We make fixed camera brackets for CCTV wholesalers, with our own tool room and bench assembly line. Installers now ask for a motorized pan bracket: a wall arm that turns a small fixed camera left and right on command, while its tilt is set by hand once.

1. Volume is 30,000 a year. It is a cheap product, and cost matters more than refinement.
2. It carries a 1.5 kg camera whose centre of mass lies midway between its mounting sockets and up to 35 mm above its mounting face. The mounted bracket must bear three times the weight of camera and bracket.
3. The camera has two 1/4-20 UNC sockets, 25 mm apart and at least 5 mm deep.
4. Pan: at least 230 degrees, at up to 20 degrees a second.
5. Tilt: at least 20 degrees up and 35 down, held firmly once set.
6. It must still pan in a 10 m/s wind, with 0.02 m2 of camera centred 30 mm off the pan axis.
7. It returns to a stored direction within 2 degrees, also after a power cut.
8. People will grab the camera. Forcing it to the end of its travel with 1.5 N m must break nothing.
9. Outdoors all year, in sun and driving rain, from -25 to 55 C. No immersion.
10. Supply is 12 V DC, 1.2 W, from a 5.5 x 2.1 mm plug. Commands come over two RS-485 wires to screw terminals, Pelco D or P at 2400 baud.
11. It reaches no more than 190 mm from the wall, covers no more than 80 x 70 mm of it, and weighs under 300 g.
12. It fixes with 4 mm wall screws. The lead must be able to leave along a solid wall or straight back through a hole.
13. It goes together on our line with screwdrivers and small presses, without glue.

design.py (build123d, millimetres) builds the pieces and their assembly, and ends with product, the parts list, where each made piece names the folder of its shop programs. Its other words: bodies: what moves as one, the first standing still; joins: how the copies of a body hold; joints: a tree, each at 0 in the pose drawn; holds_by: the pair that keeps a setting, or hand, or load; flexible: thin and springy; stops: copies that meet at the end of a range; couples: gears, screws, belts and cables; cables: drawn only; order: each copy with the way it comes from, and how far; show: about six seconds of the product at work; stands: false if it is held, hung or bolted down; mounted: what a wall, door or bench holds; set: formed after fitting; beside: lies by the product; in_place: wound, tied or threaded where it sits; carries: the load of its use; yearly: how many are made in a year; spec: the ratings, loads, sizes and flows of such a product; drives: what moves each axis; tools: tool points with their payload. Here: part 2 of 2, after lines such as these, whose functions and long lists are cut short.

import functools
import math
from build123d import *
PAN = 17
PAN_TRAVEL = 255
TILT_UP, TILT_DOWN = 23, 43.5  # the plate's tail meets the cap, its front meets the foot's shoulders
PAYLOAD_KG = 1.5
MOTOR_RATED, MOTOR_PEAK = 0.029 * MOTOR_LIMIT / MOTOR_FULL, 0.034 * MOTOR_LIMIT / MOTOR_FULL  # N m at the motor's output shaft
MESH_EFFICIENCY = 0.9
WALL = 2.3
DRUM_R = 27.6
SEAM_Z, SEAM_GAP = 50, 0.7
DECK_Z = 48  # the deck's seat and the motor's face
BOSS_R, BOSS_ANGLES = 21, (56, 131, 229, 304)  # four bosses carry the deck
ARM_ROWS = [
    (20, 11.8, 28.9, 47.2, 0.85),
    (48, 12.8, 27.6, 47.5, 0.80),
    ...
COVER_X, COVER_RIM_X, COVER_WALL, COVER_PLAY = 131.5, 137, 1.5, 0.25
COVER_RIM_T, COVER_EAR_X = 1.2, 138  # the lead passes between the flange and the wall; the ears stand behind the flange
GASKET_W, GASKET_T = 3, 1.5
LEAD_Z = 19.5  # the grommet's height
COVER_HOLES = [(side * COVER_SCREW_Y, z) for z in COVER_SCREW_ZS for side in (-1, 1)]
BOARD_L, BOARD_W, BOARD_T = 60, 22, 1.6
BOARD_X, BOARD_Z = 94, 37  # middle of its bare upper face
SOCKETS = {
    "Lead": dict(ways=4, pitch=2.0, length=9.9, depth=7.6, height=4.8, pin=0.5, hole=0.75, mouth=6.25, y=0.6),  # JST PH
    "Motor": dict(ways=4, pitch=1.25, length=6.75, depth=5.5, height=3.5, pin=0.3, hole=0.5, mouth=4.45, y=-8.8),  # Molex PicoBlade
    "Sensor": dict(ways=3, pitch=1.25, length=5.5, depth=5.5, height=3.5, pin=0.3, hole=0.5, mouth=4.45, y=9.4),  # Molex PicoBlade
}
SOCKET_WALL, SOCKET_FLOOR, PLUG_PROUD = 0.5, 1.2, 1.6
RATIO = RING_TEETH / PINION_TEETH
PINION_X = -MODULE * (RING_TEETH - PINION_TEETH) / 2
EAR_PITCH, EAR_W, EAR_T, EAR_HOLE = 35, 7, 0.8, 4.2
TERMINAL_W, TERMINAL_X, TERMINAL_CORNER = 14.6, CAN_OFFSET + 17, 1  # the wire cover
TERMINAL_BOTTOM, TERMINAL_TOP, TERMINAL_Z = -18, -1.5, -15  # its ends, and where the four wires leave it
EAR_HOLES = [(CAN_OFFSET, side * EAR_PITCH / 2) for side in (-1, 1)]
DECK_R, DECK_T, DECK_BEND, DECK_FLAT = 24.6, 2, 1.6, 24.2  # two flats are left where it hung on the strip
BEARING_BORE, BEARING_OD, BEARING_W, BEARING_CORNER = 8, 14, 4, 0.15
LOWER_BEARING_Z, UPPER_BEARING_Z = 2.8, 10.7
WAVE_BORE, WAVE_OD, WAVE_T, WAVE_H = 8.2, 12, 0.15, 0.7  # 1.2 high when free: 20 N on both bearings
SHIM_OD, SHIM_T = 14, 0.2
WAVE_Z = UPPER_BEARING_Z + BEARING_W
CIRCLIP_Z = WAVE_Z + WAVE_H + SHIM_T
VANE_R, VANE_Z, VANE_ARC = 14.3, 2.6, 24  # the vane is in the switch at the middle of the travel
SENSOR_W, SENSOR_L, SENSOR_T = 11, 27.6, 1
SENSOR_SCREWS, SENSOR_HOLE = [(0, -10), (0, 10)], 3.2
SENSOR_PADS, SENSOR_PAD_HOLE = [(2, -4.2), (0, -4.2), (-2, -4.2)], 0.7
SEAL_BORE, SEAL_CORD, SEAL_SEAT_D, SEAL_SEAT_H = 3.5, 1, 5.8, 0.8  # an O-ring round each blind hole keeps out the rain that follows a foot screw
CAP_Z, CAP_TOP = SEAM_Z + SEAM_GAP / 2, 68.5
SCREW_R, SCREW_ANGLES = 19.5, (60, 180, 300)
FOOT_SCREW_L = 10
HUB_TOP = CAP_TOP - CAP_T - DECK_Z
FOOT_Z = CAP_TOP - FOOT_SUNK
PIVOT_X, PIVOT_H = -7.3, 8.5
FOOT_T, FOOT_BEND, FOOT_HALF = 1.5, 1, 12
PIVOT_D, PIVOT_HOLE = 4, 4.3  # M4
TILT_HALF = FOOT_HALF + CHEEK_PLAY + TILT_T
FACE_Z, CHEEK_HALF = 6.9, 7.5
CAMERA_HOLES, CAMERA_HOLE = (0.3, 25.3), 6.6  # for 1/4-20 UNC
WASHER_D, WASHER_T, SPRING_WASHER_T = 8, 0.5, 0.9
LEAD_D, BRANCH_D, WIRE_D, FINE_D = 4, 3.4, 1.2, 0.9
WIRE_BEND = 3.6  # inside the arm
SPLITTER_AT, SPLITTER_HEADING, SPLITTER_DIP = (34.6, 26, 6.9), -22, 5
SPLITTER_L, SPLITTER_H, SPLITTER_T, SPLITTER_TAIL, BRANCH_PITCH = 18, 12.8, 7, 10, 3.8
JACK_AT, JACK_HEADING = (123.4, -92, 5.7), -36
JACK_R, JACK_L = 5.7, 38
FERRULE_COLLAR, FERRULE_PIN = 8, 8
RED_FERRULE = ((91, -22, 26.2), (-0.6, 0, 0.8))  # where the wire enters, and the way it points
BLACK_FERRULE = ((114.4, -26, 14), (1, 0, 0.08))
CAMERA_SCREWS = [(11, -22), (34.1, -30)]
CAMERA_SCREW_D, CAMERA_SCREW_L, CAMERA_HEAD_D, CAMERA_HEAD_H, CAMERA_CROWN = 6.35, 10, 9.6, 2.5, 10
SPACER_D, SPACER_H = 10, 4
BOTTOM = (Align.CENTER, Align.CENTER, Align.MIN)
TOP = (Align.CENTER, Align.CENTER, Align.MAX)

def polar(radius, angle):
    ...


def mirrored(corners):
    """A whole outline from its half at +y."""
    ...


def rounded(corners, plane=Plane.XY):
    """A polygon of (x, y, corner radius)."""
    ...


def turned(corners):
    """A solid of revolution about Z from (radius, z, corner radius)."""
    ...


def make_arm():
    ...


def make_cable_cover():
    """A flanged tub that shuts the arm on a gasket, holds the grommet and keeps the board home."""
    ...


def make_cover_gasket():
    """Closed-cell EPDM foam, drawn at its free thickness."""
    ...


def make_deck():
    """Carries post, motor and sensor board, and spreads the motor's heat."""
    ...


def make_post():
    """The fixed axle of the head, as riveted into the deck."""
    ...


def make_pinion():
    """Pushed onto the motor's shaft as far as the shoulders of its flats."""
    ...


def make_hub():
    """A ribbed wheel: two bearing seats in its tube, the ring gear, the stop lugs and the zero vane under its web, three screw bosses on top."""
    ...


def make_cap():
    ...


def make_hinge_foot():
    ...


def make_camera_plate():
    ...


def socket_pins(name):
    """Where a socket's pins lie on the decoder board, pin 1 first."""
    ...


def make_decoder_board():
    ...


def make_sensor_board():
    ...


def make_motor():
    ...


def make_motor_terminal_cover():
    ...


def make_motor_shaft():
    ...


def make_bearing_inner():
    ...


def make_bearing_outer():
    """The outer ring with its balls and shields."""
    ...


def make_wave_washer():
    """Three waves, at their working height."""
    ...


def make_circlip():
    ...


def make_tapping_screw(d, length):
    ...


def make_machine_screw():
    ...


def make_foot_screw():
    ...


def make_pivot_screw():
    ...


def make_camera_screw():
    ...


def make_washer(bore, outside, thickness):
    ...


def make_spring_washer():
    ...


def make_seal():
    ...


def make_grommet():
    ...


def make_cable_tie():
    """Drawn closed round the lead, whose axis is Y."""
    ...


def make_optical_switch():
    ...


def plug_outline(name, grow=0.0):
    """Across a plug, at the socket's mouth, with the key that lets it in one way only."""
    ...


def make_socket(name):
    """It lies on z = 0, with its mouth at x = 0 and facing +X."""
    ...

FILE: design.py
def make_plug(name):
    s = SOCKETS[name]
    with BuildPart() as plug:
        extrude(plug_outline(name, 0.02), amount=s["mouth"] - SOCKET_FLOOR, dir=(-1, 0, 0))
        with Locations((0, 0, s["height"])):
            Box(PLUG_PROUD, s["length"], s["height"] - SOCKET_WALL + 0.1, align=(Align.MIN, Align.CENTER, Align.MAX))
    return plug.part


def make_splitter():
    """Moulded over the joint of the lead and its two branches, which leave at x = 0."""
    half, neck = SPLITTER_H / 2, 3.6
    with BuildPart() as splitter:
        flank = mirrored([(-SPLITTER_L, neck, 0), (3 - SPLITTER_L, half, 1), (-3, half, 1), (0, half - 1.2, 0.6)])
        extrude(rounded(flank, Plane.XZ), amount=SPLITTER_T / 2, both=True)
        chamfer(splitter.faces().filter_by(Axis.Y).edges(), 0.5)
        with Locations(*[(3.8 - SPLITTER_L + 1.7 * k, side * SPLITTER_T / 2) for k in range(4) for side in (1, -1)]):
            Box(0.7, 0.7, SPLITTER_H - 3, mode=Mode.SUBTRACT)  # grip grooves
        with Locations(Plane((-SPLITTER_L, 0, 0), z_dir=(-1, 0, 0))):
            Cone(3, 2.5, SPLITTER_TAIL, align=BOTTOM)
            for k in range(3):
                with Locations((0, 0, 4 + 2.2 * k)):
                    Cylinder(3.25 - 0.15 * k, 1.3, align=BOTTOM)
    return splitter.part


def make_jack():
    """The moulded body of the 5.5 x 2.1 line socket, with its mouth at z = 0."""
    with BuildPart() as jack:
        add(turned([
            (4, 0, 0), (JACK_R, 0, 0.8), (JACK_R, -21, 0.8), (4.6, -23.5, 2), (4.4, -28.4, 0), (3.9, -JACK_L, 1), (0, -JACK_L, 0), (0, -12, 0), (4, -12, 0),
        ]))
        for k in range(4):  # the ribbed strain relief
            with Locations((0, 0, -28.8 - 2.3 * k)):
                add(make_washer(6.6 - 0.2 * k, 10, 0.8), mode=Mode.SUBTRACT)
        with Locations((0, 12.4, -22), (0, -12.4, -22)):
            Sphere(8, mode=Mode.SUBTRACT)  # finger scoops
    return jack.part


def make_jack_contact():
    return turned([(2.8, 0, 0), (4, 0, 0.3), (4, -12, 0), (0, -12, 0), (0, -1.5, 0), (1, -1.5, 0.8), (1, -10, 0), (2.8, -10, 0)])


def make_ferrule_collar():
    return turned([(0.75, 0, 0), (2, 0, 0.3), (2, FERRULE_COLLAR - 2.2, 0.5), (1.1, FERRULE_COLLAR, 0), (0.75, FERRULE_COLLAR, 0)])


def make_ferrule_tube():
    with BuildPart() as tube:
        with Locations((0, 0, FERRULE_COLLAR + FERRULE_PIN)):
            Cylinder(0.75, FERRULE_PIN + 3, align=TOP)
    return tube.part


# ---------------------------------------------------------------- Places

DECK = Pos(0, 0, DECK_Z)
HEAD = Rot(Z=PAN)
PIVOT = HEAD * Pos(PIVOT_X, 0, FOOT_Z + PIVOT_H)
PIVOT_SIDES = [PIVOT * Rot(X=turn) * Pos(0, 0, TILT_HALF) for turn in (90, -90)]
MOTOR_AT = DECK * Pos(PINION_X, 0)
SHAFT_AT = MOTOR_AT * Rot(Z=RATIO * PAN)
SENSOR = DECK * Pos(VANE_R, 0, -SENSOR_T)
BOARD = Location((BOARD_X, 0, BOARD_Z), (180, 0, 0))
SOCKET_AT = {name: BOARD * Pos(BOARD_L / 2, socket["y"], BOARD_T) for name, socket in SOCKETS.items()}
SPLITTER = Pos(*SPLITTER_AT) * Rot(Z=SPLITTER_HEADING) * Rot(Y=SPLITTER_DIP)
JACK = Pos(*JACK_AT) * Rot(Z=JACK_HEADING) * Rot(Y=90)
FERRULES = [Plane(at, z_dir=way).location for at, way in (RED_FERRULE, BLACK_FERRULE)]
TO_WALL = Rot(Y=90)

if __name__ == "__main__":
    long_screw, short_screw, foot_screw = make_tapping_screw(2.2, 9.5), make_tapping_screw(2.2, 6.5), make_foot_screw()
    machine_screw, seal = make_machine_screw(), make_seal()
    inner_ring, outer_ring = make_bearing_inner(), make_bearing_outer()
    pivot_screw, spring_washer, pivot_washer = make_pivot_screw(), make_spring_washer(), make_washer(PIVOT_HOLE, WASHER_D, WASHER_T)
    camera_screw, spacer = make_camera_screw(), make_washer(CAMERA_SCREW_D, SPACER_D, SPACER_H)
    ferrule_collar, ferrule_tube = make_ferrule_collar(), make_ferrule_tube()
    assembly = Compound(children=[
        Location() * make_arm(),  # Arm-1
        DECK * make_deck(),  # Deck-1
        DECK * make_post(),  # Post-1
        *[DECK * Pos(*polar(BOSS_R, angle), DECK_T) * long_screw for angle in BOSS_ANGLES],  # Deck screw
        MOTOR_AT * make_motor(),  # Pan motor-1
        MOTOR_AT * make_motor_terminal_cover(),  # Motor terminal cover-1
        SHAFT_AT * make_motor_shaft(),  # Motor shaft-1
        SHAFT_AT * make_pinion(),  # Pinion-1
        *[MOTOR_AT * Pos(x, y, -EAR_T) * Rot(X=180) * machine_screw for x, y in EAR_HOLES],  # Motor screw
        SENSOR * make_sensor_board(),  # Sensor board-1
        SENSOR * Pos(0, 0, SENSOR_T) * make_optical_switch(),  # Optical home switch-1
        *[SENSOR * Pos(x, y) * Rot(X=180) * machine_screw for x, y in SENSOR_SCREWS],  # Sensor screw
        DECK * HEAD * make_hub(),  # Hub-1
        *[DECK * Pos(0, 0, z) * outer_ring for z in (LOWER_BEARING_Z, UPPER_BEARING_Z)],  # Bearing outer ring
        *[DECK * Pos(0, 0, z) * inner_ring for z in (LOWER_BEARING_Z, UPPER_BEARING_Z)],  # Bearing inner ring
        DECK * Pos(0, 0, WAVE_Z) * make_wave_washer(),  # Wave washer-1
        DECK * Pos(0, 0, WAVE_Z + WAVE_H) * make_washer(BEARING_BORE, SHIM_OD, SHIM_T),  # Shim ring-1
        DECK * Pos(0, 0, CIRCLIP_Z) * make_circlip(),  # Circlip-1
        *[DECK * HEAD * Pos(*polar(SCREW_R, angle), HUB_TOP - SEAL_SEAT_H / 2) * seal for angle in SCREW_ANGLES],  # Cap seal
        HEAD * Pos(0, 0, CAP_Z) * make_cap(),  # Cap-1
        HEAD * Pos(0, 0, FOOT_Z) * make_hinge_foot(),  # Hinge foot-1
        *[HEAD * Pos(*polar(SCREW_R, angle), FOOT_Z + FOOT_T) * foot_screw for angle in SCREW_ANGLES],  # Foot screw
        PIVOT * make_camera_plate(),  # Camera plate-1
        *[side * pivot_washer for side in PIVOT_SIDES],  # Pivot washer
        *[side * Pos(0, 0, WASHER_T) * spring_washer for side in PIVOT_SIDES],  # Spring lock washer
        *[side * Location((0, 0, WASHER_T + SPRING_WASHER_T), (0, 0, 45)) * pivot_screw for side in PIVOT_SIDES],  # Pivot screw
        BOARD * make_decoder_board(),  # Decoder board-1
        SOCKET_AT["Lead"] * make_socket("Lead"),  # Lead socket-1
        SOCKET_AT["Motor"] * make_socket("Motor"),  # Motor socket-1
        SOCKET_AT["Sensor"] * make_socket("Sensor"),  # Sensor socket-1
        SOCKET_AT["Lead"] * make_plug("Lead"),  # Lead plug-1
        SOCKET_AT["Motor"] * make_plug("Motor"),  # Motor plug-1
        SOCKET_AT["Sensor"] * make_plug("Sensor"),  # Sensor plug-1
        Location() * make_cable_cover(),  # Cable cover-1
        Plane.YZ.offset(COVER_RIM_X - GASKET_T).location * make_cover_gasket(),  # Cover gasket-1
        *[Pos(COVER_EAR_X + COVER_WALL, y, z) * TO_WALL * short_screw for y, z in COVER_HOLES],  # Cover screw
        Pos(COVER_X + COVER_WALL, 0, LEAD_Z) * TO_WALL * make_grommet(),  # Grommet-1
        Pos(COVER_X - 3.9, 0, LEAD_Z) * Rot(X=-90) * Rot(Z=90) * make_cable_tie(),  # Cable tie-1
        SPLITTER * make_splitter(),  # Lead splitter-1
        JACK * make_jack(),  # Power jack-1
        JACK * make_jack_contact(),  # Jack contact-1
        FERRULES[0] * ferrule_collar,  # Red ferrule-1
        FERRULES[1] * ferrule_collar,  # Black ferrule-1
        *[place * ferrule_tube for place in FERRULES],  # Ferrule tube
        *[Pos(x, y, CAMERA_HEAD_H) * Rot(X=180) * camera_screw for x, y in CAMERA_SCREWS],  # Camera screw
        *[Pos(x, y, CAMERA_HEAD_H) * spacer for x, y in CAMERA_SCREWS],  # Camera screw spacer
    ])


# ---------------------------------------------------------------- Product


def point(place, x=0, y=0, z=0):
    return (place * Pos(x, y, z)).position


def way(place, x=0, y=0, z=0):
    return point(place, x, y, z) - place.position


def cable(d, finish, points, start, end):
    """A cable on the fixed body through these points, leaving and arriving along start and end. A point may carry its direction as three more numbers."""
    spots = [Vector(tuple(p)[:3]) for p in points]
    between = [Vector(tuple(p)[3:]) if len(tuple(p)) > 3 else (b - a).normalized() + (c - b).normalized() for p, a, b, c in zip(points[1:], spots, spots[1:], spots[2:])]
    return {"d": d, "finish": finish, "through": [["arm", list(p), list(w.normalized())] for p, w in zip(spots, [Vector(start), *between, Vector(end)])]}


def plug_ends(name):
    """Where the wires enter a plug, pin 1 first."""
    return [point(BOARD, BOARD_L / 2 + PLUG_PROUD, y, BOARD_T + SOCKETS[name]["height"] / 2) for _, y in socket_pins(name)]


def along_arm(end):
    """A wire's way along the arm's floor, under the board, and up to its plug in a loop that lets the plug come out of the arm."""
    floor = [(x, end.Y * (half - WALL) / (ARM_ROWS[-1][1] - WALL), z0 + WALL + 1.2) for x, half, z0, _, _ in ARM_ROWS[1:-1]]
    turn = end.X + WIRE_BEND + 0.8
    loop = [(turn - 2 * WIRE_BEND, end.Y, LEAD_Z - 2, 1, 0, -0.1), (turn, end.Y, LEAD_Z + 5, 0, 0, 1), (turn, end.Y, end.Z - WIRE_BEND, 0, 0, 1)]
    return [(DRUM_R, 0.7 * end.Y, DECK_Z + TERMINAL_Z), *floor, *loop, end]


def motor_wire(k, colour):
    start = point(MOTOR_AT, TERMINAL_X, 3 - 2 * k, TERMINAL_Z)
    return cable(FINE_D, colour, [start, *along_arm(plug_ends("Motor")[k])], (1, 0, 0), (-1, 0, 0))


def sensor_wire(k, colour):
    start = point(SENSOR, *SENSOR_PADS[k])
    return cable(FINE_D, colour, [start, start + Vector(1.5, -k, -8), *along_arm(plug_ends("Sensor")[k])], (0, 0, -1), (-1, 0, 0))


SHEATH_END = Vector(COVER_X - 7, 0, LEAD_Z)
CONTROL_END = Vector(80.7, -18, 7.6)


def lead_core(k, colour):
    """Its S-bend pulls straight, so the cover can hang aside while the plugs go in."""
    end, r = plug_ends("Lead")[k], WIRE_BEND
    start, near, far = SHEATH_END + Vector(0, math.copysign(0.7, end.Y), 0.7 if k in (0, 3) else -0.7), SHEATH_END.X - 6, end.X + 0.5
    fold = [(near, end.Y, end.Z - 4 * r, -1, 0, 0), (near - r, end.Y, end.Z - 3 * r, 0, 0, 1), (near, end.Y, end.Z - 2 * r, 1, 0, 0),
            (far, end.Y, end.Z - 2 * r, 1, 0, 0), (far + r, end.Y, end.Z - r, 0, 0, 1)]
    return cable(WIRE_D, colour, [start, *fold, end], (-1, 0, 0), (-1, 0, 0))


# Hot, it takes 0.73 W; with the deck as its heat spreader it stays about 20 K over the air outside.
MOTOR = "geared stepper 12 V 1 W, 4 wires, 300 ohm, 1:64 with slip clutch, can 28 mm, shaft 5 mm, class B winding, low-temperature grease"
BEARING = "ball bearing MR148ZZ, 8 x 14 x 4, non-contact shields, low-temperature grease"
JACK_NAME = "moulded DC line socket 5.5 x 2.1, 24 V 2 A"
FERRULE = "insulated bootlace ferrule 1 mm2 x 8"  # the fine core is folded back to fill it
ALONG_PIVOT = list(way(HEAD, y=-1))
UP, DOWN, FROM_WALL = [0, 0, 1], [0, 0, -1], [1, 0, 0]


def copies(piece, count):
    return [f"{piece}-{k + 1}" for k in range(count)]


product = {
    "name": "Motorized pan bracket for a CCTV camera",
    "yearly": 30000,
    "pieces": {
        "Arm": {"folder": "arm", "material": "ASA", "finish": "#dcdce2 plastic"},
        "Cap": {"folder": "cap", "material": "ASA", "finish": "#dcdce2 plastic"},
        "Cable cover": {"folder": "cable_cover", "material": "ASA", "finish": "#dcdce2 plastic"},
        "Cover gasket": {"folder": "cover_gasket", "material": "foam", "finish": "black foam"},
        "Deck": {"folder": "deck", "material": "galvanised steel DX51D", "finish": "zinc steel"},
        "Post": {"folder": "post", "material": "mild steel S235", "finish": "zinc steel", "set": True},
        "Hub": {"folder": "hub", "material": "PBT-GF30", "finish": "black plastic"},  # black, or the vane would pass infrared
        "Pinion": {"folder": "pinion", "material": "acetal (POM)", "finish": "white plastic"},  # the mesh is greased
        "Hinge foot": {"folder": "hinge_foot", "material": "steel DC01", "finish": "black paint"},
        "Camera plate": {"folder": "camera_plate", "material": "steel DC01", "finish": "black paint"},
        "Decoder board": {"folder": "decoder_board", "material": "FR4", "finish": "green plastic"},
        "Sensor board": {"folder": "sensor_board", "material": "FR4", "finish": "green plastic"},
        "Pan motor": {"bought": MOTOR, "material": "zinc steel", "finish": "zinc steel", "grams": 38},
        "Motor terminal cover": {"bought": MOTOR, "material": "PBT", "finish": "blue plastic", "grams": 1},
        "Motor shaft": {"bought": MOTOR, "material": "brass", "finish": "brass", "grams": 2},
        "Bearing outer ring": {"bought": BEARING, "material": "steel", "finish": "steel", "grams": 1.4},  # drawn in one with its balls and shields
        "Bearing inner ring": {"bought": BEARING, "material": "steel", "finish": "steel", "grams": 0.7},
        "Wave washer": {"bought": "wave spring washer 8.2 x 12 x 0.15, for 8 mm shaft, 20 N", "material": "spring steel", "finish": "bright steel", "grams": 0.07, "flexible": True},
        "Shim ring": {"bought": "shim ring 8 x 14 x 0.2, steel, DIN 988", "material": "steel strip, cold rolled", "finish": "steel", "grams": 0.16},
        "Circlip": {"bought": "shaft circlip DIN 471 8 x 0.8, groove 7.6 x 0.9", "material": "spring steel", "finish": "blackened spring steel", "grams": 0.24, "flexible": True},
        "Optical home switch": {"bought": "slotted optical switch EE-SX1330, 3 mm slot", "material": "PPS", "finish": "black plastic", "grams": 0.2},
        "Deck screw": {"bought": "TAPPING 2.2x9.5"},
        "Foot screw": {"bought": "thread-forming screw for plastics 2.9 x 10, low pan head", "material": "steel", "finish": "nickel", "grams": 0.5,
                       "threads": [{"male": True, "d": 2.9, "pitch": -1.1, "from": [0, 0, 0], "to": [0, 0, -FOOT_SCREW_L]}]},
        "Motor screw": {"bought": "ISO7045 M3x4"},
        "Cover screw": {"bought": "TAPPING 2.2x6.5"},
        "Sensor screw": {"bought": "ISO7045 M3x4"},
        "Pivot screw": {"bought": "pan head screw JIS B 1111 M4x6, cross recess", "material": "steel", "finish": "nickel", "grams": 1.2,
                        "threads": [{"male": True, "d": PIVOT_D, "pitch": 0.7, "from": [0, 0, 0], "to": [0, 0, -6]}]},
        "Spring lock washer": {"bought": "spring lock washer M4, DIN 127 B, 4.1 x 7.6 x 0.9", "material": "zinc steel", "finish": "zinc steel", "grams": 0.19},
        "Pivot washer": {"bought": "small washer ISO 7092 M4, 4.3 x 8 x 0.5", "material": "steel", "finish": "nickel", "grams": 0.14},
        "Lead socket": {"bought": "JST PH side-entry board socket S4B-PH-K, 2 A", "material": "PA66, tinned brass pins", "finish": "white plastic", "grams": 0.3},
        "Motor socket": {"bought": "Molex PicoBlade side-entry board socket 53048-0410, 1 A", "material": "PA66, tinned brass pins", "finish": "white plastic", "grams": 0.15},
        "Sensor socket": {"bought": "Molex PicoBlade side-entry board socket 53048-0310, 1 A", "material": "PA66, tinned brass pins", "finish": "white plastic", "grams": 0.12},
        "Lead plug": {"bought": "JST PH plug PHR-4, 2 A", "material": "PA66", "finish": "white plastic", "grams": 0.3},
        "Motor plug": {"bought": "Molex PicoBlade plug 51021-0400, 1 A", "material": "PA66", "finish": "white plastic", "grams": 0.15},
        "Sensor plug": {"bought": "Molex PicoBlade plug 51021-0300, 1 A", "material": "PA66", "finish": "white plastic", "grams": 0.12},
        "Cap seal": {"bought": "ORING 3.5x1"},  # EPDM
        "Grommet": {"bought": "rubber grommet for a 6 mm hole, 6 x 4, 1.5 mm panel", "material": "rubber", "finish": "black rubber", "grams": 0.23},
        "Cable tie": {"bought": "nylon zip tie, 2.5 wide, closed round the 4 mm lead", "material": "pa66", "finish": "natural white nylon", "grams": 0.3},
        "Lead splitter": {"bought": "moulded Y splitter of a CCTV power and RS-485 lead", "material": "PVC", "finish": "black plastic", "grams": 3},
        "Power jack": {"bought": JACK_NAME, "material": "PVC", "finish": "black plastic", "grams": 3.5},
        "Jack contact": {"bought": JACK_NAME, "material": "brass", "finish": "nickel", "grams": 2},
        "Red ferrule": {"bought": FERRULE, "material": "PP", "finish": "#e2382e plastic", "grams": 0.07},
        "Black ferrule": {"bought": FERRULE, "material": "PP", "finish": "black plastic", "grams": 0.07},
        "Ferrule tube": {"bought": FERRULE, "material": "copper", "finish": "tin", "grams": 0.1},
        "Camera screw": {"bought": "camera screw 1/4-20 UNC x 10, pan head", "material": "steel", "finish": "nickel", "grams": 3.6,
                         "threads": [{"male": True, "d": CAMERA_SCREW_D, "pitch": 1.27, "from": [0, 0, 0], "to": [0, 0, -CAMERA_SCREW_L]}]},
        "Camera screw spacer": {"bought": "nylon retaining spacer for 1/4 inch screws, 10 x 4", "material": "PA66", "finish": "white plastic", "grams": 0.2},
    },
    "bodies": {
        "arm": ["Arm-1"],
        "head": ["Hub-1", "Cap-1", "Hinge foot-1", *copies("Bearing outer ring", 2), *copies("Foot screw", 3), *copies("Cap seal", 3),
                 *copies("Pivot screw", 2), *copies("Spring lock washer", 2), *copies("Pivot washer", 2)],
        "camera plate": ["Camera plate-1"],
        "pinion": ["Pinion-1", "Motor shaft-1"],
    },
    "joins": [
        ["Post-1", "Deck-1", "stake"],
        ["Pinion-1", "Motor shaft-1", "press"],
        *[[ring, "Hub-1", "press"] for ring in copies("Bearing outer ring", 2)],
        ["Circlip-1", "Post-1", "snap"],
        ["Optical home switch-1", "Sensor board-1", "solder"],
        *[[f"{name} socket-1", "Decoder board-1", "solder"] for name in SOCKETS],
        *[[f"{name} plug-1", f"{name} socket-1", "press"] for name in SOCKETS],  # a friction latch that pulls apart by hand
        ["Grommet-1", "Cable cover-1", "snap"],
        *[[spacer, screw, "press"] for spacer, screw in zip(copies("Camera screw spacer", 2), copies("Camera screw", 2))],  # it clings to the crests of the thread
    ],
    "joints": [
        {"name": "pan", "type": "hinge", "on": "arm", "moves": "head", "at": [0, 0, SEAM_Z], "axis": UP, "range": [-PAN_TRAVEL / 2 - PAN, PAN_TRAVEL / 2 - PAN]},
        {"name": "pinion", "type": "hinge", "on": "arm", "moves": "pinion", "at": list(MOTOR_AT.position), "axis": UP},
        {"name": "tilt", "type": "hinge", "on": "head", "moves": "camera plate", "at": list(PIVOT.position), "axis": ALONG_PIVOT,
         "range": [-TILT_UP, TILT_DOWN], "holds_by": ["Hinge foot-1", "Camera plate-1"]},
    ],
    "stops": [
        {"joint": "tilt", "at": -TILT_UP, "between": ["Camera plate-1", "Cap-1"]},
        {"joint": "tilt", "at": TILT_DOWN, "between": ["Camera plate-1", "Hinge foot-1"]},
    ],
    "couples": [{"follows": "pinion", "drive": "pan", "ratio": RATIO, "between": ["Pinion-1", "Hub-1"]}],
    # At the top speed the motor's shaft makes 13 of its 15 rpm. Parked, its detent torque holds the head through both gear trains.
    # The controller finds zero again each time the vane passes the switch, and seeks it before each move to a stored direction.
    "drives": [{"joint": "pan", "by": ["Pan motor-1", "Motor shaft-1"], "rated": round(MOTOR_RATED * RATIO * MESH_EFFICIENCY, 3),
                "peak": round(MOTOR_PEAK * RATIO * MESH_EFFICIENCY, 3), "speed": 20, "brake": False}],
    # The camera's centre of mass lies about 40 above the plate's face
    "tools": [{"on": "Camera plate-1", "at": list(point(PIVOT, sum(CAMERA_HOLES) / 2, 0, FACE_Z)), "payload_kg": PAYLOAD_KG}],
    "carries": [{"on": ["Camera plate-1"], "newtons": 15}],
    # Rails. 12 V, 0.1 A: from the installer's adapter by the jack, the red and black cores and the lead plug, through a series diode and a 0.2 A resettable fuse.
    #        5 V, 25 mA: from the 78L05 on the decoder board, for the controller, its clock, the RS-485 receiver and the optical switch.
    # Pan motor: two phases from the A4954 bridges (2 A), whose sense resistors limit each to 0.03 A, by four wires and the motor plug (1 A).
    # Optical home switch: 5 V, signal and ground by three wires and the sensor plug, to a controller input with a pull-up.
    # RS-485: green and blue cores from the ferrules by the lead plug to the THVD1500 receiver. There is no brake, encoder, fan or stop button.
    "cables": [
        cable(LEAD_D, "black rubber", [
            SHEATH_END, (COVER_X + 6, 0, LEAD_Z, 1, 0, 0), (148, -5, 21.5), (151, -7, 32), (150, 5, 43), (147.5, 31, 50), (131.5, 44, 56.7), (115.4, 45, 58.7), (96.6, 45, 57.5),
            (75.3, 45, 52.5), (51.3, 45, 46.6), (30.6, 45, 43.5), (5, 52, 40), (-11, 54, 29), (-4, 45, 16), point(SPLITTER, -SPLITTER_L - SPLITTER_TAIL),
        ], (1, 0, 0), way(SPLITTER, 1)),
        *[lead_core(k, colour) for k, colour in enumerate(("red plastic", "black plastic", "#0f8f78 plastic", "#1f3672 plastic"))],
        cable(BRANCH_D, "black rubber", [point(SPLITTER, z=-BRANCH_PITCH / 2), (51.6, -1, 3.2), (68.4, -33.4, 4), (81.5, -56, 5), point(JACK, z=-JACK_L)], way(SPLITTER, 1), way(JACK, z=1)),
        cable(BRANCH_D + 0.3, "black rubber", [point(SPLITTER, z=BRANCH_PITCH / 2), (57.5, 7, 7.3), CONTROL_END], way(SPLITTER, 1), (0.8, -0.6, 0.05)),
        cable(WIRE_D, "#0f8f78 plastic", [CONTROL_END + Vector(0, 0, 0.6), (92.4, -21, 10), (98.8, -22, 15.6), (95.5, -22, 21.2), RED_FERRULE[0]], (0.9, -0.4, 0.1), RED_FERRULE[1]),
        cable(WIRE_D, "#1f3672 plastic", [CONTROL_END - Vector(0, 0, 0.6), (93.6, -22, 6.7), (104.3, -24, 9.8), BLACK_FERRULE[0]], (0.9, -0.4, 0), BLACK_FERRULE[1]),
        *[motor_wire(k, f"{colour} plastic") for k, colour in enumerate(("orange", "yellow", "red", "black"))],
        *[sensor_wire(k, f"{colour} plastic") for k, colour in enumerate(("white", "black", "red"))],
    ],
    "order": [
        {"put": ["Arm-1"]},
        {"group": "sensor", "steps": [{"put": ["Sensor board-1"]}, {"put": ["Optical home switch-1"], "from": UP, "travel": 6}]},
        {"group": "drive", "steps": [
            {"put": ["Deck-1"]},
            {"put": ["Post-1"], "from": UP, "travel": 12},
            {"put": ["@sensor"], "from": DOWN, "travel": 10},
            {"put": copies("Sensor screw", 2), "from": DOWN, "travel": 15},
            {"put": ["Pan motor-1", "Motor terminal cover-1", "Motor shaft-1"], "from": DOWN, "travel": 20},
            {"put": copies("Motor screw", 2), "from": DOWN, "travel": 35},
            {"put": ["Pinion-1"], "from": UP, "travel": 18},
        ]},
        {"put": ["@drive"], "from": UP, "travel": 40},  # its two plugs are fed down the arm first, and hang out at the wall end
        {"put": copies("Deck screw", 4), "from": UP, "travel": 50},
        {"group": "rotor", "steps": [
            {"put": ["Hub-1"]},
            {"put": ["Bearing outer ring-1", "Bearing inner ring-1"], "from": DOWN, "travel": 10},  # each is pressed by its outer ring
            {"put": ["Bearing outer ring-2", "Bearing inner ring-2"], "from": UP, "travel": 12},
        ]},
        {"put": ["@rotor"], "from": UP, "travel": 65},  # with its vane over the switch
        {"put": ["Wave washer-1"], "from": UP, "travel": 75},
        {"put": ["Shim ring-1"], "from": UP, "travel": 80},
        {"put": ["Circlip-1"], "from": UP, "travel": 85},
        {"group": "decoder", "steps": [{"put": ["Decoder board-1"]}, {"put": [f"{name} socket-1" for name in SOCKETS], "from": DOWN, "travel": 8}]},
        {"put": ["@decoder"], "from": FROM_WALL, "travel": 85},  # alone, above the wires on the arm's floor
        {"put": [f"{name} plug-1" for name in SOCKETS], "from": FROM_WALL, "travel": 30},
        # The lead's crimped cores go through the grommet before they are clicked into their plug.
        {"group": "cover", "steps": [
            {"put": ["Cable cover-1"]},
            {"put": ["Cover gasket-1"], "from": [-1, 0, 0], "travel": 20},
            {"put": ["Grommet-1"], "from": FROM_WALL, "travel": 12},
            {"put": ["Cable tie-1"], "in_place": "tied"},
        ]},
        {"put": ["@cover"], "from": FROM_WALL, "travel": 45},
        {"put": copies("Cover screw", 4), "from": FROM_WALL, "travel": 60},
        {"put": copies("Cap seal", 3), "from": UP, "travel": 100},
        {"put": ["Cap-1"], "from": UP, "travel": 120},
        {"group": "hinge", "steps": [
            {"put": ["Hinge foot-1"]},
            {"put": ["Camera plate-1"], "from": UP, "travel": 18},
            *[{"put": [f"{piece}-{k + 1}"], "from": list(way(side, z=1)), "travel": travel}
              for k, side in enumerate(PIVOT_SIDES) for piece, travel in (("Pivot washer", 6), ("Spring lock washer", 11), ("Pivot screw", 20))],
        ]},
        {"put": ["@hinge"], "from": UP, "travel": 132},
        {"put": copies("Foot screw", 3), "from": UP, "travel": 147},
        # Splitter, jack and ferrules come ready made on the lead, and go in with the cover
        {"put": ["Lead splitter-1"], "from": [0, 1, 0], "travel": 30},
        {"put": ["Power jack-1", "Jack contact-1"], "from": UP, "travel": 20},
        {"put": ["Red ferrule-1", "Ferrule tube-1"], "from": [0, -1, 0], "travel": 20},
        {"put": ["Black ferrule-1", "Ferrule tube-2"], "from": [0, -1, 0], "travel": 20},
        {"group": "camera screws", "steps": [{"put": copies("Camera screw", 2)}, {"put": copies("Camera screw spacer", 2), "from": UP, "travel": 12}]},
        {"put": ["@camera screws"], "from": [0, -1, 0], "travel": 30},
    ],
    "show": [
        {"move": {"tilt": 30}, "seconds": 1},
        {"move": {"pan": PAN_TRAVEL / 2 - PAN}, "seconds": 1.5, "steady": True},
        {"move": {"pan": -PAN_TRAVEL / 2 - PAN}, "seconds": 3, "steady": True},
        {"move": {"pan": 0}, "seconds": 1.5, "steady": True},
        {"move": {"tilt": 0}, "seconds": 0.8},
    ],
    "stands": False,
    "mounted": ["Arm-1"],
    "beside": copies("Camera screw", 2) + copies("Camera screw spacer", 2),
    "spec": {
        "size": [170, None, None],
        "grams": 220,
        "mates": [["Camera screw-1", "1/4-20"]],
        "loads": [{"on": "Arm-1", "newtons": 51, "way": DOWN, "at": [*polar(BOSS_R, BOSS_ANGLES[1]), DECK_Z]}],  # three times the weight of camera and bracket
        "volts": 12, "watts": 1.2, "use": "outdoor",
        "celsius": [-25, 55], "ambient": 55,
    },
}
